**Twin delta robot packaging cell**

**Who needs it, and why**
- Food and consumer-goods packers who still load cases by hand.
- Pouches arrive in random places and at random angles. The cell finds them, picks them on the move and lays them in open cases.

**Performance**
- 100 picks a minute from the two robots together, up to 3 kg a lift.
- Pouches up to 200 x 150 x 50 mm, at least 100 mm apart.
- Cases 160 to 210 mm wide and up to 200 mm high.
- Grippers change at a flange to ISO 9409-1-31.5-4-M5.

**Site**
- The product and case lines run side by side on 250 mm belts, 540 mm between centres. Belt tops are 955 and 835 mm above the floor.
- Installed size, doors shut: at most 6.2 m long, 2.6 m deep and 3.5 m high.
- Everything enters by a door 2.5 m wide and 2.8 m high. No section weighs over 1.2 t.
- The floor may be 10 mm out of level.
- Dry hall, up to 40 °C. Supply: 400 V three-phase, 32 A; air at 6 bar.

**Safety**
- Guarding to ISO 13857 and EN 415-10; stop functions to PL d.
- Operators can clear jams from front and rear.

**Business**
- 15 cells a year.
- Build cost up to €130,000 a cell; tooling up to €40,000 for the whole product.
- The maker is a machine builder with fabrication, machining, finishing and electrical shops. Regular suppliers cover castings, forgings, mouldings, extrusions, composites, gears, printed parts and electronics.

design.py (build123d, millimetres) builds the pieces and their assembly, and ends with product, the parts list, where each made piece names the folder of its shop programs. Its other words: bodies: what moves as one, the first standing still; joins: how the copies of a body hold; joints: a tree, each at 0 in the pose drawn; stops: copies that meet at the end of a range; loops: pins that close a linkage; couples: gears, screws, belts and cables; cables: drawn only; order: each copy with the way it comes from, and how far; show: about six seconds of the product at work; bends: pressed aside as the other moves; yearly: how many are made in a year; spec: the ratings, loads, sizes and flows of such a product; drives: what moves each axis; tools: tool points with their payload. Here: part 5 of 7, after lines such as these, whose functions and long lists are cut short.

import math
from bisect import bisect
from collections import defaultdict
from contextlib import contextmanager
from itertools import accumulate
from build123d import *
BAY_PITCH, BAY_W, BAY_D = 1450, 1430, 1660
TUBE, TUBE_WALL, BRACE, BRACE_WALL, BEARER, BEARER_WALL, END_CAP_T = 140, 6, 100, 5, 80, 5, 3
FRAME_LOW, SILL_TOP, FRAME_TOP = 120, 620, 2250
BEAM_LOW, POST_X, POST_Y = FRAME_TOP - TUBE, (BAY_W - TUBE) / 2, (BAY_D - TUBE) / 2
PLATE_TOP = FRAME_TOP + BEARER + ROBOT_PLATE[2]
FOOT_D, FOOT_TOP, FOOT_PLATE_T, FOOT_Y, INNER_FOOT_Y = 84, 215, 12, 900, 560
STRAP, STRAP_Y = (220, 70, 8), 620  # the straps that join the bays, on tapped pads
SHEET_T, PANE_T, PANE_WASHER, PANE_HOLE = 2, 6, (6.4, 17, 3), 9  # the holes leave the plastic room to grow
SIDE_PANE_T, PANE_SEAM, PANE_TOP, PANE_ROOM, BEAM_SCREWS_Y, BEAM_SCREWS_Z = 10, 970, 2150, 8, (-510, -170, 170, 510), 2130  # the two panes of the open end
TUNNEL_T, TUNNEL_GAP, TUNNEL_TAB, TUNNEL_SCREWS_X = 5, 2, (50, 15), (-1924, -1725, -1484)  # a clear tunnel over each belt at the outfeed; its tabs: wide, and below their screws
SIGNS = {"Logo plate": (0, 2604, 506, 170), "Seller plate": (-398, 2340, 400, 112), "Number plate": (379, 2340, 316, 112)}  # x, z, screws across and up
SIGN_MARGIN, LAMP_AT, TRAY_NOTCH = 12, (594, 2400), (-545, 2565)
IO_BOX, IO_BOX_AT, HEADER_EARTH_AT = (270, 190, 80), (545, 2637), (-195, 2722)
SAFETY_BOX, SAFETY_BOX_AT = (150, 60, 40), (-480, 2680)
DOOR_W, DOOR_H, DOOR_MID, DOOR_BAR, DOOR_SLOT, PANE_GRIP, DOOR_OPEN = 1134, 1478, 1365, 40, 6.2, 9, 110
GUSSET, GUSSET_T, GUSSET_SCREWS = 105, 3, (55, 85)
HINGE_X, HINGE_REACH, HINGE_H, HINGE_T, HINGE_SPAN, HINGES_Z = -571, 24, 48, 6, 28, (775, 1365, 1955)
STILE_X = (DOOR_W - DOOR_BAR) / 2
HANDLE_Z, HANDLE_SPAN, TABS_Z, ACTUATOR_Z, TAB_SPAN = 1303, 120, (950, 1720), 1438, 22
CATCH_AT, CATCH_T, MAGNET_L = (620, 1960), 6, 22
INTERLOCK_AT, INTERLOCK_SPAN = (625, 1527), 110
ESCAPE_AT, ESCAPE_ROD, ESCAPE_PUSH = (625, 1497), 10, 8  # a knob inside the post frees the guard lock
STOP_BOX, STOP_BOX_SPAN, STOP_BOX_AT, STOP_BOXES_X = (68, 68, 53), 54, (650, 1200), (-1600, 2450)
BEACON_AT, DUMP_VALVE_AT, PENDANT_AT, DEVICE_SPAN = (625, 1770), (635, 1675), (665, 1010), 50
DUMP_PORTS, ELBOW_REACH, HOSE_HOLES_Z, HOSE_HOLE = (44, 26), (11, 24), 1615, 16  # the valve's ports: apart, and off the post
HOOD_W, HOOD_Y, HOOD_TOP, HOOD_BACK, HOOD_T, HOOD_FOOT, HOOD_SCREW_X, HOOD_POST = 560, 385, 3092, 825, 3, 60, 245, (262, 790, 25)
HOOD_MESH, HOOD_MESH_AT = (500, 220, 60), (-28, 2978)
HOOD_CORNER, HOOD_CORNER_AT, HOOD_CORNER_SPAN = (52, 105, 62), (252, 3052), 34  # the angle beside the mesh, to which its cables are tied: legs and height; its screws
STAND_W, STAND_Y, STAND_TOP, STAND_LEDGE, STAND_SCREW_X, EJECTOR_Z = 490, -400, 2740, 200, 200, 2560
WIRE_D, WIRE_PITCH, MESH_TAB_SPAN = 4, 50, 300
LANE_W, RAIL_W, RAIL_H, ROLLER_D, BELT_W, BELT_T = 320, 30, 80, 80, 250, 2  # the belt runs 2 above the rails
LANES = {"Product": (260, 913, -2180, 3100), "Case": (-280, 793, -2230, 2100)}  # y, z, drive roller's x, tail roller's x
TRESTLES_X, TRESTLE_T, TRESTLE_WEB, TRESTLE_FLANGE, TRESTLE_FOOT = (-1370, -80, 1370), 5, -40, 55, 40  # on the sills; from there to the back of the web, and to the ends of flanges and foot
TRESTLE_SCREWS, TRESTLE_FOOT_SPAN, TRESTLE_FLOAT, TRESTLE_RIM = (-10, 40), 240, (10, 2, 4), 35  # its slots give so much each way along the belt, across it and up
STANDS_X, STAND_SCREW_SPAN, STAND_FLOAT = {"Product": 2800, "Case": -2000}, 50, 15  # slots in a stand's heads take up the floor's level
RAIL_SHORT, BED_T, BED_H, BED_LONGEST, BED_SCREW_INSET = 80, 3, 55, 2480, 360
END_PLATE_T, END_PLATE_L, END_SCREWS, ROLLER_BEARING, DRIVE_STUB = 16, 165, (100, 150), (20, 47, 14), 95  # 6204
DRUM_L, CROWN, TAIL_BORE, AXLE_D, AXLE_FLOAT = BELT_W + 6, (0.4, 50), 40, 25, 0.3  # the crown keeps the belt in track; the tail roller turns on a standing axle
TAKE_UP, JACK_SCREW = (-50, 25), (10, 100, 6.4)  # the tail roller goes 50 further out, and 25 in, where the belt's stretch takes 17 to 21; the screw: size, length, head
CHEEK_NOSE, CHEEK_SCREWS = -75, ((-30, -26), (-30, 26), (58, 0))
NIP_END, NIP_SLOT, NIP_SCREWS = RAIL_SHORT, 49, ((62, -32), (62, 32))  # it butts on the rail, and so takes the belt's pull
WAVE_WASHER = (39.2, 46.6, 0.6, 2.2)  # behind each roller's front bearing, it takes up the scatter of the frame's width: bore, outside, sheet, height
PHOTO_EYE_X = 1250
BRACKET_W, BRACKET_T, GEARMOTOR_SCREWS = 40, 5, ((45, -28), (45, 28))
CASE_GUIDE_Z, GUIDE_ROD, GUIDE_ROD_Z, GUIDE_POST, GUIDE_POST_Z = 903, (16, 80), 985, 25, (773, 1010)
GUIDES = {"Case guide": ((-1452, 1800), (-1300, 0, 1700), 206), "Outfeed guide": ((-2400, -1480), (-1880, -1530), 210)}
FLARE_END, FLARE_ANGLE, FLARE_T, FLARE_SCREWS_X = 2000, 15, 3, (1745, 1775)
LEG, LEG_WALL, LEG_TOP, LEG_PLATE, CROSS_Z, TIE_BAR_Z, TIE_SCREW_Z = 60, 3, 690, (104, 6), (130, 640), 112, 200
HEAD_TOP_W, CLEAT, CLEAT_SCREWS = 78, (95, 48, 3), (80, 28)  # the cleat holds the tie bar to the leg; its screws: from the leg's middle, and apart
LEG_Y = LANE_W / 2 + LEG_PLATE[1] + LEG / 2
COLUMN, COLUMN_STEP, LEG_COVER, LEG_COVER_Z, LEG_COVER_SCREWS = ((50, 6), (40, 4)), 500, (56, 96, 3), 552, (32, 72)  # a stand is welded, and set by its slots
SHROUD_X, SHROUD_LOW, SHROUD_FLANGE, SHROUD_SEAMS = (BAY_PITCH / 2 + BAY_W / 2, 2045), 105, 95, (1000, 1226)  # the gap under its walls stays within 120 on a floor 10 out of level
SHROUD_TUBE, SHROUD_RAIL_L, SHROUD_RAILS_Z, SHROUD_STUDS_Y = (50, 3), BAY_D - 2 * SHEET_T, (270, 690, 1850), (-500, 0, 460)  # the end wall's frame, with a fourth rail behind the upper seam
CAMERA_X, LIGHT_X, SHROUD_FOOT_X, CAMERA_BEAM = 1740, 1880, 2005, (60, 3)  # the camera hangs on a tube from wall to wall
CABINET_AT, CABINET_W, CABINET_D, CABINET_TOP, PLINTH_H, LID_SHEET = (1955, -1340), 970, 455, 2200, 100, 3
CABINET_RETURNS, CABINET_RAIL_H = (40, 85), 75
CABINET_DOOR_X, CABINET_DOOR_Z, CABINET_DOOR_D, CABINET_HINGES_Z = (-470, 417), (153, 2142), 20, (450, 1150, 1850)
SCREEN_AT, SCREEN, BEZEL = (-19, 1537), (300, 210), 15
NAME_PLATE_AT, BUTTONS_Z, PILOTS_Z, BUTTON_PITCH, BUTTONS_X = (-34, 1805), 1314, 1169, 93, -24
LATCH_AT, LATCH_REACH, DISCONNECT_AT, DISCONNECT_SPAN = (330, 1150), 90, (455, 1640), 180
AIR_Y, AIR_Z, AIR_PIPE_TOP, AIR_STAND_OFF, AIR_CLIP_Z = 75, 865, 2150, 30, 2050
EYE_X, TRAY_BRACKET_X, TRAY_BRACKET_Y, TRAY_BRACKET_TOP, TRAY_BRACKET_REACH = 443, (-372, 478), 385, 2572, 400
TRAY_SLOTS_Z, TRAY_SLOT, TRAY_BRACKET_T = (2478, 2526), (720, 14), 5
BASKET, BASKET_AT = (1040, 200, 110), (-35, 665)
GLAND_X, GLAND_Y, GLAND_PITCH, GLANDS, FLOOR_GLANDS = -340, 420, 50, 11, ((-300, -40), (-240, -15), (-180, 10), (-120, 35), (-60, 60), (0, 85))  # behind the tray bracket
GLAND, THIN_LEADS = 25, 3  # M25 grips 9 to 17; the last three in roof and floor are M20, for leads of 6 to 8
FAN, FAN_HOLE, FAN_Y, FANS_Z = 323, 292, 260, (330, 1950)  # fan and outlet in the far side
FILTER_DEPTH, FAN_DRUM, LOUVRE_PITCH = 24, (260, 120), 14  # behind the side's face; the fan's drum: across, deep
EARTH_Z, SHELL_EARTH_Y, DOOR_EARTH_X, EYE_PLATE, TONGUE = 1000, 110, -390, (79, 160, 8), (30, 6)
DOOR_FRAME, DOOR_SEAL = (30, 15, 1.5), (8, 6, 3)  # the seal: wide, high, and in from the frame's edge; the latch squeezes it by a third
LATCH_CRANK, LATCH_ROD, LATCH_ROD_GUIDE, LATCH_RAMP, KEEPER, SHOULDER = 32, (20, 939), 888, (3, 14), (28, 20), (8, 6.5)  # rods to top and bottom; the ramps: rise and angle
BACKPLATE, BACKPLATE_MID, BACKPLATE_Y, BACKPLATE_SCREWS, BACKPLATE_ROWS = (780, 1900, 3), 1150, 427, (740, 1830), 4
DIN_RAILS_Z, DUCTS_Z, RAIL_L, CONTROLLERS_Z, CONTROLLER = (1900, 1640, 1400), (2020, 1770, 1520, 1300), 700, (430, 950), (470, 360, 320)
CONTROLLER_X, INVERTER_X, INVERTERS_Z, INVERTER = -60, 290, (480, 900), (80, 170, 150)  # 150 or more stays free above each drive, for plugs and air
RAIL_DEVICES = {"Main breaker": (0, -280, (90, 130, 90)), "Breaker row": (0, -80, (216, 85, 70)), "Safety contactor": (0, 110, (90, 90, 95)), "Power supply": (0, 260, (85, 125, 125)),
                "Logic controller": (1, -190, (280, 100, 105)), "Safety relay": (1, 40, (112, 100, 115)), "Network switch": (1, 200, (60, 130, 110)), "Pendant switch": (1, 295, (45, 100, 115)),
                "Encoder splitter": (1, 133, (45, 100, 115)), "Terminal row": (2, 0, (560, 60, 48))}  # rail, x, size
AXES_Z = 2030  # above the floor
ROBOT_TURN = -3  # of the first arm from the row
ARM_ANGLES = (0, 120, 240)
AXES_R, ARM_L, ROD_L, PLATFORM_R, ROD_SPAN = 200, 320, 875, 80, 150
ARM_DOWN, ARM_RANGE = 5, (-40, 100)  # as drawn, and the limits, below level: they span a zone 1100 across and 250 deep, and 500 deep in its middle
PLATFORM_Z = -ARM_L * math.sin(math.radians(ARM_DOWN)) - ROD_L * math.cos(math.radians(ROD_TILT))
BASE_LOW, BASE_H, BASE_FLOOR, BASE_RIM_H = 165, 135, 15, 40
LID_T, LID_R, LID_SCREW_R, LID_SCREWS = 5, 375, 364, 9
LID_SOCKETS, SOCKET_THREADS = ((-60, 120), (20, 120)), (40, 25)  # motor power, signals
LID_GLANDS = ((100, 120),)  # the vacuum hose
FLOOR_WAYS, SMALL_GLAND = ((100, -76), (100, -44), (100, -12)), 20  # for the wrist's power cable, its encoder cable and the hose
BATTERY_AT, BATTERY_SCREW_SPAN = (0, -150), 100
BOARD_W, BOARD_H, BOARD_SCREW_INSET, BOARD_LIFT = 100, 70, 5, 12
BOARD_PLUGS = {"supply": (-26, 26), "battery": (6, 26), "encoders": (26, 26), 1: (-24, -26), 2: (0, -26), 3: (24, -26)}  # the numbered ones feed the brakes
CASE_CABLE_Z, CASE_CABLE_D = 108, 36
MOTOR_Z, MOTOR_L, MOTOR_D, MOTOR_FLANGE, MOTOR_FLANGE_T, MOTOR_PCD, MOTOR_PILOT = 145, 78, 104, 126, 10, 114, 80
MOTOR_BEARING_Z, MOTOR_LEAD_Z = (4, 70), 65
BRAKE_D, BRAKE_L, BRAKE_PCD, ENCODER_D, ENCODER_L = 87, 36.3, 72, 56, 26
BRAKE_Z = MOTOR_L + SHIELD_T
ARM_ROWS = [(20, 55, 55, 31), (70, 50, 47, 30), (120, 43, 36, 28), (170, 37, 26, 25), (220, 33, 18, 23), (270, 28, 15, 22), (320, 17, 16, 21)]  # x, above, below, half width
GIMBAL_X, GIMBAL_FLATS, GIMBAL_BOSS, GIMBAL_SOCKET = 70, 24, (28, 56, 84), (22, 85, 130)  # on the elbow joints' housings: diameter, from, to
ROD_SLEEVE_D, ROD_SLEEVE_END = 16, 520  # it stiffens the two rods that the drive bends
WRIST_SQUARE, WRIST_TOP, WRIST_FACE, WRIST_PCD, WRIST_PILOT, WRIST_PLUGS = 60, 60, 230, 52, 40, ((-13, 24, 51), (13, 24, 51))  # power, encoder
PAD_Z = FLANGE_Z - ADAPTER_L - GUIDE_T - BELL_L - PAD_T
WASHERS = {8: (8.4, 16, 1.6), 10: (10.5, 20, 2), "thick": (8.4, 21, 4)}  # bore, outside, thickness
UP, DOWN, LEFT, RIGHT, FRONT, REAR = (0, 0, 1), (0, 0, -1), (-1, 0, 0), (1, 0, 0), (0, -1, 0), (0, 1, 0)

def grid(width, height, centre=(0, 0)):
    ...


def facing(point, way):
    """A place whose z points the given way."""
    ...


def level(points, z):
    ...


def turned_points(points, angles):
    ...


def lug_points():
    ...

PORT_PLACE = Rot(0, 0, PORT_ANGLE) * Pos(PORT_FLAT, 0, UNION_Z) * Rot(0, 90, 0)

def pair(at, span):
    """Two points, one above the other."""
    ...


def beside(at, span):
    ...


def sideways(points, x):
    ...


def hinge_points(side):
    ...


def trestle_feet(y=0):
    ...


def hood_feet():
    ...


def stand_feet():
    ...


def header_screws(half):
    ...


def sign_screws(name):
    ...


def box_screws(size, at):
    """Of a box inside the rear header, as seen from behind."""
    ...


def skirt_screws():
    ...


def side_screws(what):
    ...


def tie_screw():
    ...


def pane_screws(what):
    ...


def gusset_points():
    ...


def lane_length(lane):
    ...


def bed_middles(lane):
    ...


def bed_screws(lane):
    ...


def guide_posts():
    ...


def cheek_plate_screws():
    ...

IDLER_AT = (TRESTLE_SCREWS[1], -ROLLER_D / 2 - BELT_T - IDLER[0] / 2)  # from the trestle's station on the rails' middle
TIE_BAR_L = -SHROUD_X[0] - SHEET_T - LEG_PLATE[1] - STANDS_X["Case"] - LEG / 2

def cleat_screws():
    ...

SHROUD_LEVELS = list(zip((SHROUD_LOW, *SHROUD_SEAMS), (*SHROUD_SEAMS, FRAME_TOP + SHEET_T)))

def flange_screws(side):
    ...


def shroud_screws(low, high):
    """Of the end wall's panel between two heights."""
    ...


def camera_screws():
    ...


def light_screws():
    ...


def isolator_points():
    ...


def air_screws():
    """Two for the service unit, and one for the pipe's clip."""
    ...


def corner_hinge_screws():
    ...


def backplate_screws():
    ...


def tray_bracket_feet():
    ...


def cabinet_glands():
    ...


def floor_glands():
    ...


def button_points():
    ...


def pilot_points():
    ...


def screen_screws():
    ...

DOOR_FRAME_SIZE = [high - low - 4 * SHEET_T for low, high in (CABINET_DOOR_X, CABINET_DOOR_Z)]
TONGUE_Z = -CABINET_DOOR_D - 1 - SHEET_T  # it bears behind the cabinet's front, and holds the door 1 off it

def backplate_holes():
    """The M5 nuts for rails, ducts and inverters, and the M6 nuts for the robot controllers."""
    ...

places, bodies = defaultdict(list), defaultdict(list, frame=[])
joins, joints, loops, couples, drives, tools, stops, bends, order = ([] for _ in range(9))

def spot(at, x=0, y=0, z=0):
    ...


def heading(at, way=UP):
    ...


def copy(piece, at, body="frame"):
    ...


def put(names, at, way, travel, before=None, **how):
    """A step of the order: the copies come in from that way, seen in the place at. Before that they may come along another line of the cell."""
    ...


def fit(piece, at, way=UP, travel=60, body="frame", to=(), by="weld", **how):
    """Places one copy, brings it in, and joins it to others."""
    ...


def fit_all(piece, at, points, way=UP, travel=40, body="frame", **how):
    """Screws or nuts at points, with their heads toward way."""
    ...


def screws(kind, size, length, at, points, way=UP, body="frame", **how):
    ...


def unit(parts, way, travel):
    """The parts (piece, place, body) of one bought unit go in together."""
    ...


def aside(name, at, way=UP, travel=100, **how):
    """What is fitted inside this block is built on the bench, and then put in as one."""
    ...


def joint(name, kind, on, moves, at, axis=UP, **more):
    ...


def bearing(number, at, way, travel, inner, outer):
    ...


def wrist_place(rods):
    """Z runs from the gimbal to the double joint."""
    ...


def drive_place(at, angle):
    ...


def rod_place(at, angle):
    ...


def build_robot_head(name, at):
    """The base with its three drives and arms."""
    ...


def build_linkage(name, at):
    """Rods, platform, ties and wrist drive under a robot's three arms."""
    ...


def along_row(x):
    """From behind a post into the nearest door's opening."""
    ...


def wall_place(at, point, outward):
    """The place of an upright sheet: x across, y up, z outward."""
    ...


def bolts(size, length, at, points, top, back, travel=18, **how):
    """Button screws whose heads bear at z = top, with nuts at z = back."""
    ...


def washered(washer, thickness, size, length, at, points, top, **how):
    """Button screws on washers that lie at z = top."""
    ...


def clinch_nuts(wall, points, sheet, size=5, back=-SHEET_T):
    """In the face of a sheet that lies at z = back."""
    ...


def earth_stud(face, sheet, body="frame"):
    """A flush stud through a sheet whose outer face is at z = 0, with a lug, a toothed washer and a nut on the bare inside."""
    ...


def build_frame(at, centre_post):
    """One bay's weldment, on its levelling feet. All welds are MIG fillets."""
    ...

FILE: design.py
def build_door(name, wall):
    """A glazed guard door with its hinges, in the wall of a bay."""
    body, middle = name + " leaf", wall * Pos(0, DOOR_MID, -DOOR_BAR / 2)
    fit("Interlock", wall * Pos(*INTERLOCK_AT, 0), travel=20)
    screws("Button", 5, 12, wall, level(pair(INTERLOCK_AT, INTERLOCK_SPAN), 6))
    fit("Escape release", wall * Pos(*ESCAPE_AT, 0), DOWN, TUBE + 20, before=heading(wall, (-TUBE, 0, 0)))
    with aside(name, wall, travel=80):
        stile = fit("Hinge stile", middle * Pos(-STILE_X, 0, 0), body=body)
        for side in (-1, 1):
            fit("Door rail", middle * Pos(0, side * (DOOR_H - DOOR_BAR) / 2, 0) * Rot(0, 0, 90), FRONT, 40, body)
        fit("Door pane", middle * Pos(0, 0, -PANE_T / 2), RIGHT, DOOR_W, body)
        fit("Latch stile", middle * Pos(STILE_X, 0, 0), RIGHT, 40, body)
        for turn, (i, j) in enumerate(((-1, -1), (1, -1), (1, 1), (-1, 1))):
            corner = wall * Pos(i * DOOR_W / 2, DOOR_MID + j * DOOR_H / 2, 0) * Rot(0, 0, 90 * turn)
            fit("Gusset", corner, travel=20, body=body)
            screws("Button", 5, 30, corner, level(gusset_points(), GUSSET_T), body=body)
        fit("Door handle", wall * Pos(STILE_X, HANDLE_Z, 0), travel=20, body=body)
        screws("Button", 5, 30, wall, level(pair((STILE_X, HANDLE_Z), HANDLE_SPAN), 6), body=body)
        for piece, z in [*(("Door tab", z) for z in TABS_Z), ("Interlock actuator", ACTUATOR_Z)]:
            fit(piece, wall * Pos(STILE_X, z, 0), travel=20, body=body)
            screws("Button", 5, 30, wall, level(pair((STILE_X, z), TAB_SPAN), GUSSET_T), body=body)
        fit("Catch tab", wall * Pos(STILE_X, CATCH_AT[1], 0), travel=20, body=body)
        screws("Button", 5, 30, wall, level(pair((STILE_X, CATCH_AT[1]), TAB_SPAN), CATCH_T), body=body)
        fit("Catch magnet", wall * Pos(*CATCH_AT, 0), travel=20, body=body)
        fit("Nut M12", wall * Pos(*CATCH_AT, CATCH_T), travel=25, body=body)
        for z in HINGES_Z:
            leaves = unit([("Hinge post leaf", wall * Pos(HINGE_X, z, 0), "frame"), ("Hinge door leaf", wall * Pos(HINGE_X, z, 0), body)], UP, 20)
        screws("Button", 5, 30, wall, level(hinge_points(1), HINGE_T), body=body)
    screws("Button", 5, 12, wall, level(hinge_points(-1), HINGE_T))
    joint(name, "hinge", "frame", body, wall * Pos(HINGE_X, DOOR_MID, HINGE_T + 0.5), FRONT, range=[0, DOOR_OPEN], holds_by="hand")  # shut, it is held by the magnet, and by the guard lock's bolt, which has no joint here
    stops.append({"joint": name, "at": DOOR_OPEN, "between": [stile, leaves[0]]})


def fit_sheet(piece, at, size, points):
    fit(piece, at, travel=40)
    screws("Button", size, 10, at, level(points, SHEET_T))


def fit_pane(piece, at, points):
    """The screws are only drawn snug, so that the pane can grow, and are set with a lock that spares polycarbonate."""
    fit(piece, at, travel=40)
    washered("Pane washer", PANE_WASHER[2], 6, 20, at, points, SIDE_PANE_T)


def fit_tunnel(lane):
    row = Pos(0, *LANES[lane][:2])
    fit(lane + " tunnel", row, travel=300)
    for side in (-1, 1):
        washered("Pane washer", PANE_WASHER[2], 6, 20, lane_side(row, side, RAIL_W), [(x, 0) for x in TUNNEL_SCREWS_X], TUNNEL_T)


def fit_stop_box(at):
    unit([("Stop box", at, "frame"), ("Stop box button", at, "frame")], UP, 20)
    screws("Button", 5, 16, at, level(pair((0, 0), STOP_BOX_SPAN), 6))


def fit_panel_device(piece, at, body="frame"):
    """A device through a 22.5 hole in sheet, whose outer face is at z = 0, with its nut."""
    fit(piece, at, travel=60, body=body)
    fit("Panel nut", at * facing((0, 0, -SHEET_T), DOWN), travel=45, body=body)


def build_guards(name, at):
    front, rear = (wall_place(at, (0, way[1] * BAY_D / 2, 0), way) for way in (FRONT, REAR))
    with aside(name + " front header", front, travel=70):
        fit("Front header", front)
        for sign, (x, z, *_) in SIGNS.items():
            fit(sign, front * Pos(x, z, SHEET_T), travel=10)
            bolts(4, 8, front, sign_screws(sign), 2 * SHEET_T, 0)
        fit_panel_device("Header lamp", front * Pos(*LAMP_AT, SHEET_T))
    with aside(name + " rear header", rear, travel=100):
        earth_stud(rear * Pos(*HEADER_EARTH_AT, SHEET_T), fit("Rear header", rear))
        for piece, size, (x, z) in (("Remote I/O box", IO_BOX, IO_BOX_AT), ("Safety junction box", SAFETY_BOX, SAFETY_BOX_AT)):
            fit(piece, rear * Pos(-x, z, 0) * Rot(180, 0, 0), travel=60)
            screws("Button", 6, 10, rear, level(box_screws(size, (x, z)), SHEET_T))
    for wall, label in ((front, " front door"), (rear, " rear door")):
        screws("Button", 6, 10, wall, level(header_screws(BAY_W / 2), SHEET_T))
        fit_sheet("Lower panel", wall, 6, skirt_screws())
        build_door(name + label, wall)
        if wall is rear or name == "Robot 1":  # the fourth door has the pendant's stop
            fit_stop_box(wall * Pos(*STOP_BOX_AT, 0))


def build_roof(at):
    with aside(f"Valve stand {len(places['Valve stand']) + 1}", at, travel=450):
        fit("Valve stand", at)
        back = wall_place(at, (0, STAND_Y + HOOD_T, 0), REAR)
        fit("Vacuum ejector", back * Pos(0, EJECTOR_Z, 0), travel=30)
        bolts(5, 16, back, beside((0, EJECTOR_Z), 120), 6, -HOOD_T)
    screws("Cap", 8, 16, at, level(stand_feet(), PLATE_TOP + HOOD_T))
    foot = at * Pos(*HOOD_POST[:2], FRAME_TOP)
    fit("Set screw M6x20", foot * Pos(0, 0, 14), travel=20)
    fit("Hood post", foot, travel=30)
    fit("Hood", at, travel=60)
    screws("Button", 8, 16, at, level(hood_feet(), PLATE_TOP + HOOD_T) + level([HOOD_POST[:2]], HOOD_TOP))
    face = wall_place(at, (0, HOOD_Y, 0), FRONT) * Pos(*HOOD_MESH_AT, 0)
    fit("Hood mesh", face, travel=30)
    bolts(6, 16, face, beside((0, 0), MESH_TAB_SPAN), 3, -HOOD_T)
    fit("Hood corner", at, FRONT, 120)
    bolts(6, 16, wall_place(at, (0, HOOD_Y, 0), FRONT), pair(HOOD_CORNER_AT, HOOD_CORNER_SPAN), HOOD_T, -HOOD_T)


def lane_side(at, side, out=0):
    """The place of a conveyor's side rail: x along it, z outward from its inner face."""
    return at * Location(Plane((0, side * (LANE_W / 2 - RAIL_W + out), 0), x_dir=RIGHT, z_dir=(0, side, 0)))


def build_trestle(lane, number, x):
    """A trestle on its sill, with the idler between its flanges. Returns the idler's joint and its shell."""
    y, z, *_ = LANES[lane]
    name, foot = f"{lane} idler {number}", Pos(x, y, SILL_TOP)
    axle = Location(Plane((x + IDLER_AT[0], y, z + IDLER_AT[1]), x_dir=RIGHT, z_dir=REAR))
    with aside(f"{lane} trestle {number}", foot, travel=30, before=along_row(x)):
        fit(lane + " trestle", foot)
        _, shell = unit([("Idler axle", axle, "frame"), ("Idler shell", axle, name)], RIGHT, 40)
        for way in (UP, DOWN):
            screws("Button", 6, 16, axle, [(0, 0, way[2] * (LANE_W / 2 + TRESTLE_T))], way)
    washered("Thick washer M8", WASHERS["thick"][2], 8, 20, foot, trestle_feet(), TRESTLE_T)
    joint(name, "hinge", "frame", name, axle, DOWN)
    return name, shell


def build_drive_end(lane, at):
    body, axle = lane + " drive roller", at * Location(Plane((0, 0, 0), x_dir=RIGHT, z_dir=REAR))
    ends = [lane_side(at, side, RAIL_W) for side in (-1, 1)]
    fit("End plate", ends[0], travel=30)
    fit("Wave washer", ends[0] * Pos(0, 0, ROLLER_BEARING[2] - WAVE_WASHER[3]), DOWN, 20)
    with aside(body, axle, travel=LANE_W + 100):
        roller = fit("Drive roller", axle, body=body)
        joins.extend([bearing(6204, seat, UP, DRIVE_STUB + 10, body, "frame")[0], roller, "press"] for seat in (ends[0] * Pos(0, 0, -WAVE_WASHER[3]), ends[1]))
    fit("End plate", ends[1], travel=DRIVE_STUB + 10)
    for end in ends:
        screws("Button", 8, 30, end, [(hole, 0, END_PLATE_T) for hole in END_SCREWS])
        fit("Nip cover", end * Pos(0, 0, -RAIL_W), LEFT, NIP_END + ROLLER_D)
        screws("Button", 5, 25, end, level(NIP_SCREWS, END_PLATE_T))
    joint(lane + " belt", "hinge", "frame", body, axle, DOWN)
    return roller


def build_tail_end(lane, at):
    """Two jack screws draw the axle out against the belt's pull. Nothing is unclamped, so they tension and track the belt as it runs."""
    body, axle = lane + " tail roller", at * Location(Plane((0, 0, 0), x_dir=RIGHT, z_dir=REAR))
    ends = [lane_side(at, side, RAIL_W) * Rot(0, 0, 180) for side in (-1, 1)]
    with aside(body, axle, RIGHT, ROLLER_D):
        fit("Tail axle", axle)
        roller = fit("Tail roller", axle, travel=LANE_W, body=body)
        for way in (DOWN, UP):
            joins.append([bearing(6204, axle * facing((0, 0, way[2] * (DRUM_L / 2 - ROLLER_BEARING[2])), way), UP, 55, "frame", body)[1], roller, "press"])
        for end in ends:
            fit("Take-up cheek", end * Pos(0, 0, -RAIL_W), travel=RAIL_W + 10)
            fit_all("Washer M10", end, [(CHEEK_NOSE, 0, -RAIL_W / 2)], LEFT, 10)
            fit_all("Jack screw", end, [(CHEEK_NOSE - WASHERS[10][2], 0, -RAIL_W / 2)], LEFT, JACK_SCREW[1] + 8)
    for end in ends:
        fit("Cheek plate", end, travel=20)
        screws("Button", 8, 20, end, level(cheek_plate_screws(), BRACKET_T))
    joint(lane + " tail", "hinge", "frame", body, axle, DOWN)
    return roller


def build_conveyor(lane):
    """A conveyor on its trestles. Returns its drive roller."""
    y, z, start, _ = LANES[lane]
    at, row = Pos(start, y, z), Pos(0, y, z)
    idlers = [build_trestle(lane, number, x) for number, x in enumerate(TRESTLES_X, 1)]
    with aside(lane + " conveyor", at, path=[[0, 0, PANE_SEAM + 5 - z + ROLLER_D / 2], [start - 4000, 0, 0]]):
        fit(lane + " side rail", lane_side(at, -1))
        for middle in bed_middles(lane):
            fit(lane + " bed", at * Pos(middle, 0, 0), REAR, 40)
        fit(lane + " side rail", lane_side(at, 1))
        for side in (-1, 1):
            bolts(6, 40, lane_side(at, side), [(x, 0) for x in bed_screws(lane)], RAIL_W, -BED_T)
        drive, tail = build_drive_end(lane, at), build_tail_end(lane, at * Pos(lane_length(lane), 0, 0))
        belt = fit(lane + " belt", at, in_place="wound")  # it is laid round the rollers and spliced there
    for x in TRESTLES_X:
        for side in (-1, 1):
            washered("Washer M8", WASHERS[8][2], 8, 20, lane_side(row, side, RAIL_W), [(x + dx, 0) for dx in TRESTLE_SCREWS], TRESTLE_T, before=along_row(x))
    couples.append({"follows": lane + " tail", "drive": lane + " belt", "between": [tail, drive], "belt": belt})
    couples.extend({"follows": idler, "drive": lane + " belt", "between": [shell, drive], "belt": belt, "crossed": True} for idler, shell in idlers)
    return drive


def fit_gearmotor(lane, roller):
    y, z, start, _ = LANES[lane]
    body, rail = lane + " drive roller", lane_side(Pos(start, y, z), 1, RAIL_W)
    face = rail * Pos(0, 0, END_PLATE_T)
    fit("Key 6x32", rail * Location(Plane((0, ROLLER_BEARING[0] / 2 - 4.5, DRIVE_STUB - 35), x_dir=UP, z_dir=REAR)), travel=12, body=body, to=roller, by="press")
    motor = unit([("Gearmotor", face, "frame"), ("Gearmotor hub", face, body)], UP, 90)
    screws("Cap", 6, 16, face, level(GEARMOTOR_SCREWS, 6))
    # 0.37 kW at 1400 rpm through 10:1 at 85%: 140 rpm, or 0.6 m/s on the belt
    drives.append({"joint": lane + " belt", "by": motor, "rated": 21, "peak": 42, "speed": 840})


def build_stand(lane):
    """It is screwed to the rails once the bays are level."""
    y, z, *_ = LANES[lane]
    stand = Pos(STANDS_X[lane], y, 0)
    with aside(lane + " stand", stand, DOWN, 120):
        legs = [fit("Stand leg", stand * Pos(0, -LEG_Y, 0))]
        rungs = [fit("Stand rung", stand * Pos(0, 0, height), REAR, 40, to=legs[0]) for height in CROSS_Z]
        legs.append(fit("Stand leg", stand * Pos(0, LEG_Y, 0) * Rot(0, 0, 180), FRONT, 40, to=rungs))
        column = fit("Stand column", stand, RIGHT, LEG + 10, to=rungs[0])
        fit("Stand column top", stand, RIGHT, LEG + 10, to=[column, rungs[1]])
        for side, leg in zip((-1, 1), legs):
            fit("Stand foot", stand * Pos(0, side * LEG_Y, 0), DOWN, 20, to=leg)
            fit(lane + " stand head", wall_place(stand, (0, side * LANE_W / 2, 0), (0, side, 0)), REAR, 40, to=leg)
            cover = wall_place(stand, (0, side * (LEG_Y + LEG / 2), LEG_COVER_Z), (0, side, 0))
            fit("Leg cover", cover, travel=20)
            screws("Button", 5, 10, cover, level(grid(*LEG_COVER_SCREWS), LEG_COVER[2]))
        if lane == "Case":
            cleat = wall_place(stand, (0, -LEG_Y - LEG / 2, TIE_BAR_Z), FRONT)
            fit("Tie bar cleat", cleat, travel=20, to=legs[0])
            with aside("Tie bar", stand, RIGHT, 80):
                bar = fit("Tie bar", stand * Pos(0, -LEG_Y, TIE_BAR_Z))
                fit("Tie bar end", wall_place(stand, (LEG / 2 + TIE_BAR_L, -LEG_Y, 0), RIGHT), travel=20, to=bar)
            screws("Button", 5, 10, cleat, level(cleat_screws(), CLEAT[2]))
    for side in (-1, 1):
        washered("Washer M8", WASHERS[8][2], 8, 20, lane_side(stand * Pos(0, 0, z), side, RAIL_W), beside((0, 0), STAND_SCREW_SPAN), LEG_PLATE[1])


def guide_place(name, side):
    """X runs along a guide, and z outward from its inner face."""
    return lane_side(Pos(0, LANES["Case"][0], CASE_GUIDE_Z), side, (GUIDES[name][2] - LANE_W) / 2 + RAIL_W)


def photo_eye_place():
    return guide_place("Case guide", 1) * Pos(PHOTO_EYE_X, 0, RAIL_W)


def belt_stop_places():
    y, z, *_ = LANES["Product"]
    return [lane_side(Pos(x, y, z), 1, RAIL_W) * Rot(0, 0, 90) for x in STOP_BOXES_X]


def build_case_guides():
    """Each guide hangs on rods that slide in posts, and is clamped at the cases' width."""
    y, z, *_ = LANES["Case"]
    for side in (-1, 1):
        wall, above = wall_place(Pos(0, y, 0), (0, side * LANE_W / 2, 0), (0, side, 0)), (0, 0, 300)
        for x in guide_posts():
            fit("Guide post", wall * Pos(-side * x, 0, 0), REAR, 300, before=along_row(x) if abs(x) < BAY_PITCH else None)
        screws("Cap", 8, 40, wall, [(-side * x, z, GUIDE_POST) for x in guide_posts()], before=above)
        for name, ((low, high), posts, gap) in GUIDES.items():
            at, back = guide_place(name, side), wall * Pos(0, 0, (gap - LANE_W) / 2 + RAIL_W)
            with aside(f"{name} {side}", at, path=[[0, -side * 65, 0], [math.copysign(high - low + 500, high), 0, 0]]):
                fit(name, at)
                for x in posts:
                    fit("Guide plate", back * Pos(-side * x, CASE_GUIDE_Z, 0), travel=20)
                    fit("Guide rod", back * Pos(-side * x, GUIDE_ROD_Z, BRACKET_T), travel=20)
                screws("Button", 8, 16, back, [(-side * x, CASE_GUIDE_Z, BRACKET_T) for x in posts])
                screws("Button", 8, 16, back, [(-side * x, GUIDE_ROD_Z, 0) for x in posts], DOWN)
                if name == "Case guide":
                    fit("Guide flare", at, RIGHT, 100)
                    screws("Button", 8, 16, at, [(x, 0, RAIL_W + FLARE_T) for x in FLARE_SCREWS_X])
        screws("Cap", 8, 25, wall, [(-side * x, GUIDE_ROD_Z + GUIDE_ROD[0] / 2 - 0.05 + 25, GUIDE_POST / 2) for x in guide_posts()], REAR)
    fit("Photo eye", photo_eye_place(), travel=20, before=above)
    screws("Button", 8, 16, photo_eye_place(), [(0, 0, BRACKET_T)], before=above)


def build_shroud():
    """The welded enclosure is slid on over the conveyors' tails."""
    at, roof, walls = Location(), Pos(0, 0, FRAME_TOP), []
    end, tubes = wall_place(at, (SHROUD_X[1], 0, 0), RIGHT), Pos(SHROUD_X[1] - SHROUD_TUBE[0] / 2, 0, 0)
    with aside("Camera enclosure", at, RIGHT, 1800):
        top = fit("Enclosure roof", roof)
        beam = fit("Camera beam", roof * Pos(CAMERA_X, 0, -CAMERA_BEAM[0] / 2), DOWN, 30, to=top)
        for side, piece in ((-1, "Enclosure front"), (1, "Enclosure rear")):
            wall = fit(piece, at, DOWN, 80, to=[top, beam])  # stitch welds
            walls.append(wall)
            clinch_nuts(end, flange_screws(side), wall)
            base = Pos(SHROUD_FOOT_X, FOOT_Y if side > 0 else FOOT_Y - BAY_D + SHROUD_FLANGE, 0)  # the front foot stands inside, clear of the cabinet
            fit("Enclosure foot plate", base * Pos(0, 0, SHROUD_LOW) * Rot(180, 0, 0), UP, 20, to=wall)
            fit("Nut M16", base * facing((0, 0, SHROUD_LOW - 6), DOWN), travel=30)
            fit("Levelling foot", base, DOWN, 150)
            fit("Nut M16", base * Pos(0, 0, SHROUD_LOW), travel=120)
        rails = [fit("Enclosure rail", tubes * Pos(0, 0, z), RIGHT, to=walls) for z in SHROUD_RAILS_Z]
        seam = fit("Enclosure seam rail", tubes * Pos(0, 0, SHROUD_SEAMS[1]), RIGHT, to=walls)
        for y in SHROUD_STUDS_Y:
            fit("Enclosure stud", tubes * Pos(0, y, 0), RIGHT, to=[rails[1], seam])
        for piece, x, z in (("Camera", CAMERA_X, -CAMERA_BEAM[0]), ("Light bar", LIGHT_X, 0)):
            fit(piece, roof * Pos(x, LANES["Product"][0], z), DOWN, 30)
        screws("Cap", 5, 70, roof, level(camera_screws(), SHEET_T))
        screws("Button", 5, 10, roof, level(light_screws(), SHEET_T))
        fit("Roof grommet", roof * Pos(CAMERA_X + 70, LANES["Product"][0], SHEET_T), travel=20, to=top, by="snap")
    screws("Button", 6, 10, at, sideways(side_screws("enclosure"), SHROUD_X[0] + SHEET_T), RIGHT)
    for piece, heights in zip(("Enclosure low panel", "Enclosure middle panel", "Enclosure high panel"), SHROUD_LEVELS):
        fit_sheet(piece, end, 5, shroud_screws(*heights))


def build_backplate(face):
    backplate = fit("Backplate", face)
    for size, points in zip((5, 6), backplate_holes()):
        clinch_nuts(face, points, backplate, size, 0)
    top = face * Pos(0, 0, BACKPLATE[2])
    rails = [fit("Device rail", top * Pos(0, z, 0), travel=20) for z in DIN_RAILS_Z]
    screws("Button", 5, 10, top, level([point for z in DIN_RAILS_Z for point in beside((0, z), RAIL_L - 30)], 1))
    for z in DUCTS_Z:
        fit("Wire duct", top * Pos(0, z, 0), travel=20)
    screws("Button", 5, 10, top, level([point for z in DUCTS_Z for point in beside((0, z), RAIL_L - 30)], 2))
    for piece, (rail, x, _) in RAIL_DEVICES.items():
        fit(piece, top * Pos(x, DIN_RAILS_Z[rail], 0), travel=30, to=rails[rail], by="snap")
    for z in INVERTERS_Z:
        fit("Inverter", top * Pos(INVERTER_X, z, 0), travel=30)
        screws("Button", 5, 12, top, level(pair((INVERTER_X, z), INVERTER[1] - 24), 6))
    for z in CONTROLLERS_Z:
        fit("Robot controller", top * Pos(CONTROLLER_X, z, 0), travel=30)
    screws("Button", 6, 10, top, level(backplate_holes()[1], 3))


def build_cabinet_door(at):
    body, wall = "Cabinet door leaf", wall_place(at, (0, -1, 0), FRONT)
    face, hinge = wall * Pos(0, 0, CABINET_DOOR_D), at * Pos(CABINET_DOOR_X[0] - 7.5, -8, 0)
    latch, rods = face * Pos(*LATCH_AT, 0), []
    with aside("Cabinet door", at, LEFT, 30, before=(0, -150, 0)):
        door = fit("Cabinet door", wall, body=body)
        middle = face * Pos(sum(CABINET_DOOR_X) / 2, sum(CABINET_DOOR_Z) / 2, -SHEET_T - DOOR_FRAME[1] / 2)
        across, up = ((size - DOOR_FRAME[0]) / 2 for size in DOOR_FRAME_SIZE)
        stiles = [fit("Cabinet door stile", middle * Pos(side * across, 0, 0), DOWN, 30, body, door) for side in (-1, 1)]  # stitch welds, and sealant between them
        bars = [fit("Cabinet door bar", middle * Pos(0, side * up, 0) * Rot(0, 0, 90), DOWN, 30, body, [door, *stiles]) for side in (-1, 1)]
        guides = [latch * Rot(0, 0, turn) * Pos(LATCH_CRANK + LATCH_ROD_GUIDE, 0, -SHEET_T) for turn in (90, -90)]
        for guide in guides:
            fit("Rod standoff", guide * Rot(180, 0, 0), travel=30, body=body, to=door)
        for z in CABINET_HINGES_Z:
            joins.append([unit([("Cabinet hinge pin", hinge * Pos(0, 0, z), "frame"), ("Cabinet hinge cap", hinge * Pos(0, 0, z), body)], LEFT, 20)[1], door, "weld"])
        seal = fit("Cabinet door seal", middle * Pos(0, 0, -DOOR_FRAME[1] / 2 - DOOR_SEAL[1]), DOWN, 20, body, stiles + bars, "glue")
        joins.append([*unit([("Touchscreen", face * Pos(*SCREEN_AT, 0), body), ("Touchscreen glass", face * Pos(*SCREEN_AT, 8), body)], UP, 70), "glue"])
        screws("Button", 4, 8, face, level(screen_screws(), -SHEET_T), DOWN, body)
        earth_stud(face * Pos(DOOR_EARTH_X, EARTH_Z, 0), door, body)
        fit("Name plate", face * Pos(*NAME_PLATE_AT, 0), travel=10, body=body, to=door, by="glue")
        for piece, point in zip(["Emergency stop", "Push button", "Push button", "Mode switch"] + ["Pilot lamp"] * 4, button_points() + pilot_points()):
            fit_panel_device(piece, face * Pos(*point, 0), body)
        unit([("Latch case", latch, body), ("Latch handle", latch, "Cabinet latch lever")], UP, 40)
        fit("Panel nut", latch * facing((0, 0, -SHEET_T), DOWN), travel=30, body=body)
        tongue = latch * Pos(0, 0, TONGUE_Z - TONGUE[1])
        fit("Latch tongue", tongue, DOWN, 15, "Cabinet latch lever")
        fit_all("Latch washer", tongue, [(0, 0, 0)], DOWN, 10, "Cabinet latch lever")
        fit_all("Latch screw, thread lock", tongue, [(0, 0, -1.2)], DOWN, 18, "Cabinet latch lever")
        for number, turn in enumerate((90, -90), 1):
            rod, crank = f"Cabinet latch rod {number}", tongue * Rot(0, 0, turn) * Pos(LATCH_CRANK, 0, 0)
            fit("Latch rod", crank * Pos(0, 0, -(SHOULDER[1] + TONGUE[1]) / 2), DOWN, 15, rod)
            for x, owner in ((0, "Cabinet latch lever"), (LATCH_ROD_GUIDE, body)):
                fit_all("Shoulder screw, thread lock", crank, [(x, 0, 0)], DOWN, 25, owner)
            rods.append((rod, crank * Pos(0, 0, -SHOULDER[1] / 2)))
    screws("Button", 5, 10, at, sideways(corner_hinge_screws(), -CABINET_W / 2 - 4), LEFT)
    joint("Cabinet door", "hinge", "frame", body, hinge * Pos(0, 0, CABINET_HINGES_Z[0]), DOWN, range=[0, DOOR_OPEN], after={"Cabinet latch": 90}, holds_by="hand")
    joint("Cabinet latch", "hinge", body, "Cabinet latch lever", latch, DOWN, range=[0, 90], holds_by="hand")
    for rod, crank in rods:
        joint(rod, "hinge", "Cabinet latch lever", rod, crank)
        loops.append({"type": "slot", "between": [rod, body], "at": spot(crank, LATCH_ROD_GUIDE), "axis": heading(crank), "along": heading(crank, RIGHT)})
    return seal


# Buttons, isolator knobs, the disconnect handle and the air valve's lever move inside their bought units, and are drawn fixed
def build_cabinet(at):
    floor = fit("Cabinet floor", at * Pos(0, 0, PLINTH_H))
    for place in (at, at * Pos(0, CABINET_D, 0) * Rot(0, 0, 180)):
        fit("Plinth", place, DOWN, 30, to=floor)
    shell = fit("Cabinet shell", at, to=floor)
    inside = wall_place(at, (0, BACKPLATE_Y, 0), FRONT)
    roof = fit("Cabinet roof", at * Pos(0, 0, CABINET_TOP - LID_SHEET), to=shell)
    front, side, top = wall_place(at, (0, 0, 0), FRONT), wall_place(at, (CABINET_W / 2, 0, 0), RIGHT), at * Pos(0, 0, CABINET_TOP)
    rails = []
    for z, sheet, upper in ((PLINTH_H + LID_SHEET, floor, False), (CABINET_TOP - LID_SHEET - CABINET_RAIL_H, roof, True)):
        rails.append(fit("Cabinet rail", front * Pos(0, z, 0), travel=20, to=[shell, sheet]))
        edge = front * Pos(LATCH_AT[0], z if upper else z + CABINET_RAIL_H, -SHEET_T - TONGUE[1]) * Rot(0, 0, 0 if upper else 180)
        fit("Latch keeper", edge, FRONT, 100, to=rails[-1])
    clinch_nuts(side, air_screws(), shell)
    far = wall_place(at, (-CABINET_W / 2, 0, 0), LEFT)
    clinch_nuts(far, [(-y, z) for y, z in corner_hinge_screws()], shell)
    earth_stud(far * Pos(-SHELL_EARTH_Y, EARTH_Z, 0), shell)
    eyes = beside((0, CABINET_D / 2), 2 * EYE_X)
    for x, y in eyes:
        fit("Eye plate", top * Pos(x, y, -LID_SHEET - EYE_PLATE[2]) * Rot(0, 0, 180 * (x < 0)), DOWN, 100, to=[roof, shell], before=(-x / 2, 0, 0))
    put([copy("Eye bolt", top * Pos(*point, 0)) for point in eyes], top, UP, 40)
    for x, y in eyes:
        fit_all("Nut M16", top, [(x, y, -LID_SHEET - EYE_PLATE[2])], DOWN, 150, before=(-x / 2, 0, 0))
    for gland, nut, some in (("Cable gland", "Gland nut", slice(-THIN_LEADS)), ("Small gland", "Small gland nut", slice(-THIN_LEADS, None))):
        fit_all(gland, top, level(cabinet_glands()[some], 0), UP, 25)
        fit_all(nut, top, level(cabinet_glands()[some], -LID_SHEET), DOWN, 150)
        fit_all(gland, at, level(floor_glands()[some], PLINTH_H), DOWN, 25)
        fit_all(nut, at, level(floor_glands()[some], PLINTH_H + LID_SHEET), UP, 150)
    fit("Tray bracket", at, travel=60)
    bolts(6, 16, top, tray_bracket_feet(), TRAY_BRACKET_T, -LID_SHEET, 150, before=(-60, -TRAY_BRACKET_Y - 50, 0))
    studs = backplate_screws()
    put([copy("Backplate spacer", inside * facing((*point, 0), DOWN)) for point in studs], inside, UP, 40)
    screws("Button", 8, 12, inside, level(studs, BACKPLATE_Y - CABINET_D), DOWN)
    for point in isolator_points():
        place = side * Pos(*point, 0)
        stem, _ = unit([("Isolator", place, "frame"), ("Isolator knob", place, "frame")], UP, 60)
        fit("Panel nut", place * facing((0, 0, -SHEET_T), DOWN), travel=50)
        fit("Isolator contacts", place, DOWN, 110, to=stem, by="clamp")
    fit("Disconnect handle", front * Pos(*DISCONNECT_AT, 0), travel=20)
    screws("Button", 5, 10, front, level(pair(DISCONNECT_AT, DISCONNECT_SPAN), -SHEET_T), DOWN, before=(-150, 0, 0))
    air = side * Pos(AIR_Y, AIR_Z, 0)
    fit("Air service unit", air, travel=30)
    fit("Lockout valve", air * Pos(0, -25, AIR_STAND_OFF) * Rot(90, 0, 0) * Rot(0, 0, 90), travel=25)
    fit("Pipe clip", side * Pos(AIR_Y, AIR_CLIP_Z, 0), travel=20)
    screws("Button", 5, 12, side, level(air_screws(), 6))
    fit("Air pipe", air * facing((0, 12, AIR_STAND_OFF), REAR), travel=AIR_PIPE_TOP - AIR_Z)
    fit("Pipe adapter", side * facing((AIR_Y, AIR_PIPE_TOP - 38, AIR_STAND_OFF), REAR), travel=30)
    with aside("Backplate", inside, travel=CABINET_D + 20):
        build_backplate(inside)
    screws("Button", 8, 16, inside, level(studs, BACKPLATE[2]))
    for piece, z in zip(("Filter fan", "Outlet filter"), FANS_Z):  # after the backplate, whose way in the fan's drum would bar
        fit(piece, far * Pos(-FAN_Y, z, 0), travel=FAN_DRUM[1] + 12, to=shell, by="snap")
    seal = build_cabinet_door(at)
    bends.extend([seal, other] for other in (shell, *rails))


BAYS = {"Robot 1": Pos(BAY_PITCH / 2, 0, 0), "Robot 2": Pos(-BAY_PITCH / 2, 0, 0)}
ROBOTS = {name: bay * Pos(0, 0, AXES_Z) * Rot(0, 0, ROBOT_TURN) for name, bay in BAYS.items()}

CABINET = Pos(*CABINET_AT, 0)


def build_cell():
    world = Location()
    for name, bay in BAYS.items():
        with aside(name + " frame", bay, LEFT, 300):
            build_frame(bay, name == "Robot 2")
    for z in (SILL_TOP, FRAME_TOP):
        for _, y in pair((0, 0), 2 * STRAP_Y):
            fit("Joining strap", Pos(0, y, z + FOOT_PLATE_T), travel=30)
        screws("Cap", 12, 25, world, level(grid(BAY_PITCH - 2 * POST_X, 2 * STRAP_Y), z + FOOT_PLATE_T + STRAP[2]))
    left, right = (wall_place(world, (way[0] * SHROUD_X[0], 0, 0), way) for way in (LEFT, RIGHT))
    for name, at in ROBOTS.items():
        with aside(name, at, path=[[0, 0, -300], [0, -1600, 0]]):
            build_robot_head(name, at)
            build_linkage(name, at)
        screws("Cap", 16, 50, at, level(lug_points(), PLATE_TOP - AXES_Z))
    fit_sheet("Side panel", left, 6, side_screws("panel"))
    fit_pane("Low side pane", left, pane_screws("low pane"))
    rollers = {lane: build_conveyor(lane) for lane in LANES}
    build_case_guides()
    fit_pane("Side pane", left, pane_screws("pane"))
    build_shroud()
    for lane, roller in rollers.items():
        build_stand(lane)
        fit_gearmotor(lane, roller)
        fit_tunnel(lane)
    washered("Pane washer", PANE_WASHER[2], 6, 20, left, [tie_screw()], SHEET_T + LEG_PLATE[1])
    for place in belt_stop_places():
        fit_stop_box(place)
    for name, bay in BAYS.items():
        build_roof(bay)
        build_guards(name, bay)
    fit_sheet("Left header", left, 6, header_screws(BAY_D / 2))
    fit_sheet("Right header", right, 6, header_screws(BAY_D / 2))
    wall = wall_place(BAYS["Robot 2"], (0, -BAY_D / 2, 0), FRONT)
    unit([(piece, wall * Pos(*BEACON_AT, 0), "frame") for piece in ("Beacon", "Beacon lens")], UP, 30)
    valve = wall * Pos(*DUMP_VALVE_AT, 0)
    with aside("Air dump valve", valve, travel=30):
        fit("Air dump valve", valve)
        for side in (-1, 1):
            fit("Push-in elbow", valve * Pos(side * DUMP_PORTS[0] / 2, 0, DUMP_PORTS[1]) * Rot(0, 90 * side, 0), travel=15)
    holder = fit("Pendant holder", wall * Pos(*PENDANT_AT, 0), travel=30)
    screws("Button", 5, 12, wall, level(pair(BEACON_AT, DEVICE_SPAN) + pair(DUMP_VALVE_AT, DEVICE_SPAN), 6) + level(pair(PENDANT_AT, DEVICE_SPAN), SHEET_T))
    pendant = wall * Pos(BAY_PITCH / 2, PENDANT_AT[1] - 4, 5)
    parts = [copy("Teach pendant", pendant), copy("Teach pendant face", pendant), copy("Teach pendant stop", pendant * Pos(52, 141, 53))]
    put(parts, pendant, REAR, 235, before=(0, -100, 0))
    joins.append([parts[0], holder, "rests"])
    with aside("Cabinet", CABINET, FRONT, 600):
        build_cabinet(CABINET)
    basket = CABINET * Pos(*BASKET_AT, TRAY_BRACKET_TOP)
    fit("Cable basket", basket, travel=220)
    bolts(6, 16, basket, beside((0, 0), MESH_TAB_SPAN), 3, -TRAY_BRACKET_T)


build_cell()


def arm_angles(name, x, y, z):
    """J1 to J3 of a robot, from the pose as drawn, with its pad at x and y from the bay's middle and z above the floor."""
    angles = {}
    for number, angle in enumerate(ARM_ANGLES, 1):
        out, across = turned_points([(x, y)], [-angle - ROBOT_TURN])[0]
        out, drop = out + PLATFORM_R - AXES_R, AXES_Z + PAD_Z - z
        reach = math.hypot(out, drop)
        bend = math.acos((ARM_L ** 2 + reach ** 2 + across ** 2 - ROD_L ** 2) / (2 * ARM_L * reach))
        angles[f"{name} J{number}"] = round(math.degrees(math.atan2(drop, out) - bend) - ARM_DOWN, 1)
    return angles


def pick_and_place():
    """The robots work in turn: one picks from the product belt while the other lays its pouch between the case guides."""
    product_y, case_y = LANES["Product"][0], LANES["Case"][0]
    cycle = [(130, product_y, 1080, -180), (90, product_y, 975, -180), (60, product_y, 1080, -180), (-60, case_y, 1080, 180), (-90, case_y, 900, 180), (-110, case_y, 1080, 180)]
    steps = []
    for k in range(len(cycle)):
        move = {"Product belt": 90 * (k + 1), "Case belt": 60 * (k + 1)}
        for name, lag in zip(ROBOTS, (0, len(cycle) // 2)):
            *point, turn = cycle[(k + lag) % len(cycle)]
            move |= arm_angles(name, *point) | {name + " J4": turn}
        steps.append({"move": move, "seconds": 0.8 if k % 3 else 1.3})
    return steps


# Rails
#   400 V, three phases, 32 A: floor gland, main breaker (worked by the disconnect handle), and a row of four breakers: 16 A for each robot controller,
#       6 A for the power supply, and 6 A for both inverters, through two safety contactors in series. Each controller and inverter has its isolator on the cabinet's side.
#   24 V, 20 A from the power supply, through fused terminals: logic controller, safety relay, switch, encoder splitter, the inverters' control boards, touchscreen, lamps, fan (2.5 A, on 0.75 mm2),
#       remote I/O, guard locks, valves, camera, light. A stop leaves this rail on.
#   24 V, 3 A from each robot controller, for its brakes. 5 V, 1 A from each, for its encoders; a 3.6 V cell on the robot's lid keeps their count.
#   Earth: from the terminal row, a wire each to the cabinet's shell, its door and the two bay frames, and on to their rear headers. Motors and robots have an earth core in their power cables.
#   Air at 6 bar from the plant: lockout valve, service unit, pipe, dump valve, the two ejectors.
# Drivers and inputs
#   J1 to J3 (0.8 kW, 3 A, 9 A at peak) and J4 (0.4 kW, 2.6 A, 8 A at peak): the four amplifiers of the robot's controller, by the power cable (1.5 mm2) and the larger socket.
#   Brakes (24 V, 0.85 A each): the controller's brake output, by the power cable and the brake board, which fuses each coil and clamps it at 48 V, so that it drops in 30 ms.
#   Encoders of J1 to J4: the controller, by the signal cable and a smaller socket. Belt motors (1.1 A): an inverter each, by a screened cable under the rear rail.
#   Belt encoders (24 V, 60 mA, 40 pulses a mm): the encoder splitter, by a screened cable each. It feeds them, and passes their pulses to the tracking inputs of both robot controllers,
#       to the logic controller and to the inverters, so the counts run on while the belts run out after a stop.
#   Beacon, header lamps, ejectors and their vacuum switches: the bay's remote I/O box, by the logic controller's bus cable, which carries 24 V too.
#   Camera with its light, touchscreen, logic controller, robot controllers and inverters: the network switch.
# Safety circuit, category 3 and PL d, in two channels throughout. None of it passes the logic controller or the remote I/O.
#   Each bay's passive junction box takes its two guard locks and its stop boxes, and Robot 2's the dump valve; a cable of its own leads to the safety relay.
#   That also reads the cabinet's stop button, the mode switch, and the pendant's stop and enabling switch.
#   On a stop the controllers brake their motors, and let the brakes fall in before they take the torque off; the contactors and the dump valve open. The locks free the doors at standstill.
#   The product belt's openings and the gap under the enclosure's walls are guarded by distance: the controllers' safe zones keep the grippers 850 from them (ISO 13857, EN 415-10).
#   The zones end 1195 along the row from its middle, 480 to its front and rear, and 880 above the floor. The case belt's openings are too high for this, and still need muted light curtains, which aren't drawn.
#   Mode switch at "teach 1" or "teach 2": the pendant switch gives the pendant to that controller, which may then move at 250 mm/s with a door open while the enabling switch is held. The rest stays off.
cables = []
POWER, SIGNAL, EARTH, HOSE, CABLE_TIE = "dark grey rubber", "grey rubber", "#8fb520 rubber", "light grey plastic", "white plastic"
BASKET_LANES, ELBOW_LOOP, ROD_TIES_X = (-66, -31, 66, 31, -52, -19, 19, 52, -77, 77), 125, (300, 400, 500)


def lay(diameter, finish, *corners, radius=4):
    """A cable through corners, each a point of the frame or (body, point), with bends of so many diameters."""
    stations = [(corner[0], Vector(corner[1])) if isinstance(corner[0], str) else ("frame", Vector(corner)) for corner in corners]
    through = []
    for k, ((body, start), (next_body, end)) in enumerate(zip(stations, stations[1:])):
        way, bend = (end - start).normalized(), min(radius * diameter, 0.48 * (end - start).length)
        for owner, point in ((body, start + way * bend * (k > 0)), (next_body, end - way * bend * (k < len(stations) - 2))):
            through.append([owner, [round(v, 1) for v in point], [round(v, 4) for v in way]])
    cables.append({"d": diameter, "finish": finish, "through": through})


def within(at, *points, body=None):
    return [(body, spot(at, *point)) if body else spot(at, *point) for point in points]


def cable_tie(at, body, x, ys, zs):
    """Round a link along X and what is laid on it."""
    start = (x, ys[0], sum(zs) / 2)
    lay(1.5, CABLE_TIE, *within(at, start, (x, ys[0], zs[1]), (x, ys[1], zs[1]), (x, ys[1], zs[0]), (x, ys[0], zs[0]), start, body=body), radius=10)


def wire_robot(name, at):
    """From the lid's sockets to the motors, brakes and encoders, and the hose from the lid to the platform."""
    base, (power, signal), under, board = at * Pos(0, 0, BASE_LOW), LID_SOCKETS, BASE_H - 10, BASE_FLOOR + BOARD_LIFT + 9
    lay(5, POWER, *within(base, (*power, under), (*power, 70), (*BOARD_PLUGS["supply"], 70), (*BOARD_PLUGS["supply"], board)))
    lay(3, SIGNAL, *within(base, (*signal, under), (*signal, 100), (*BOARD_PLUGS["encoders"], 100), (*BOARD_PLUGS["encoders"], board)))
    lay(3, SIGNAL, *within(base, (*BATTERY_AT, BASE_H + LID_T), (*BATTERY_AT, 110), (*BOARD_PLUGS["battery"], 110), (*BOARD_PLUGS["battery"], board)))
    for number, angle in enumerate(ARM_ANGLES, 1):
        leads = ((8, POWER, (*power, under), 0, 8, 85, -75, MOTOR_LEAD_Z, MOTOR_D / 2 - 8), (5, POWER, (*BOARD_PLUGS[number], board), -8, -4, 65, -90, BRAKE_Z + 20, BRAKE_D / 2),
                 (6, SIGNAL, (*signal, under), 6, -6, 50, -105, BRAKE_Z + BRAKE_L + 15, ENCODER_D / 2 + 10))
        for diameter, finish, start, x, z, height, y, along, radius in leads:
            lay(diameter, finish, *within(base, start, (*start[:2], height)),
                *within(drive_place(at, angle), (x, -BASE_LOW - height, CASE_CABLE_Z + z), (x, y, CASE_CABLE_Z + z), (0, y, MOTOR_Z + along), (0, -radius, MOTOR_Z + along)))
    arm, rods, arm_body = drive_place(at, 0) * Rot(0, 0, ARM_DOWN), rod_place(at, 0), name + " J1 arm"
    along_arm = [within(arm, (20, 85, 9 * k - 26), (120, 40, 8.5 * (k - 1)), (240, 21, 8.5 * (k - 1)), (250 + 9 * (k == 1), 12, out), (ARM_L, 0, out), body=arm_body) for k, out in enumerate((-ELBOW_LOOP - 10, -ELBOW_LOOP, ELBOW_LOOP))]
    to_floor = [((*way, height), (*way, -BASE_LOW - 95)) for way, height in zip(FLOOR_WAYS, (95, 108, 80))]
    on_rod = (ROD_SPAN + ROD_SLEEVE_D) / 2 + 4  # all three cross the elbow on its axis, where their length doesn't change
    for k, (diameter, finish, socket, (x, y, z)) in enumerate(((8, POWER, power, WRIST_PLUGS[0]), (7, SIGNAL, signal, WRIST_PLUGS[1]))):
        out, rise = -ELBOW_LOOP - 10 * (k == 0), 75 + 12 * k
        lay(diameter, finish, *within(base, (*socket, under), (*socket, to_floor[k][0][2]), *to_floor[k]), *along_arm[k], *within(rods, (45, -rise, out), body=name + " rod 1a"),
            *within(wrist_place(rods), (x, rise + 10, z), (x, y, z), body=name + " wrist motor"))
    lay(8, HOSE, *within(base, (*LID_GLANDS[0], BASE_H + 26), (*LID_GLANDS[0], 80), *to_floor[2]), *along_arm[2],
        *within(rods, (GIMBAL_X + 100, 0, ELBOW_LOOP), (ROD_TIES_X[0] - 40, 0, on_rod), (ROD_TIES_X[-1] + 150, 0, on_rod), body=name + " rod 1b"),
        *within(at * Pos(0, 0, PLATFORM_Z) * PORT_PLACE, (-70, 0, 120), (0, 0, 75), (0, 0, 6), body=name + " platform"))
    x, above, below, half = ARM_ROWS[3]
    cable_tie(arm, arm_body, x, (-above - 0.7, below + 10.8), (-half - 0.7, half + 0.7))
    for x in ROD_TIES_X:
        cable_tie(rods, name + " rod 1b", x, (-ROD_SLEEVE_D / 2 - 0.7, ROD_SLEEVE_D / 2 + 0.7), ((ROD_SPAN - ROD_SLEEVE_D) / 2 - 0.7, on_rod + 4.7))


def trunk(number):
    """From a gland in the cabinet's roof along the basket and down to the bearers, where its last point lies."""
    x, y = cabinet_glands()[number]
    mesh, lane, layer = x + GLAND_PITCH / 2, BASKET_AT[1] + BASKET_LANES[number], TRAY_BRACKET_TOP + 14
    up_and_along = within(CABINET, (x, y, CABINET_TOP + 150), (mesh, lane, CABINET_TOP + 150), (mesh, lane, layer + 70), (mesh - 150, lane, layer), (-620, lane, layer))
    return up_and_along + [(SHROUD_X[0] - 190, -555 + 12 * number, PLATE_TOP + 7)]


def from_cabinet(number, x, z, depth, rise=40):
    """From the top of a device on the backplate up the cabinet's left side to a gland in the roof."""
    gland, side, y, high = cabinet_glands()[number], -440, BACKPLATE_Y - 30 - 30 * number, CABINET_TOP - 70
    return within(CABINET, (x, BACKPLATE_Y - depth, z), (x, BACKPLATE_Y - depth, z + rise), (side, BACKPLATE_Y - depth, z + rise), (side, y, z + rise + 120), (side, y, high - 80), (gland[0], gland[1] - 60, high - 60), (*gland, high))


def from_rail(number, piece, shift):
    rail, x, (_, height, depth) = RAIL_DEVICES[piece]
    return from_cabinet(number, x + shift, DIN_RAILS_Z[rail] + height / 2, 0.65 * depth)


def on_rail(piece, end=1, shift=0):
    """The upper or lower terminals of a device on the backplate, and a point clear of them."""
    rail, x, (_, height, depth) = RAIL_DEVICES[piece]
    return within(CABINET, *((x + shift, BACKPLATE_Y - 0.6 * depth - out, DIN_RAILS_Z[rail] + end * (height / 2 + rise)) for rise, out in ((0, 0), (25, 0), (25, 100))))
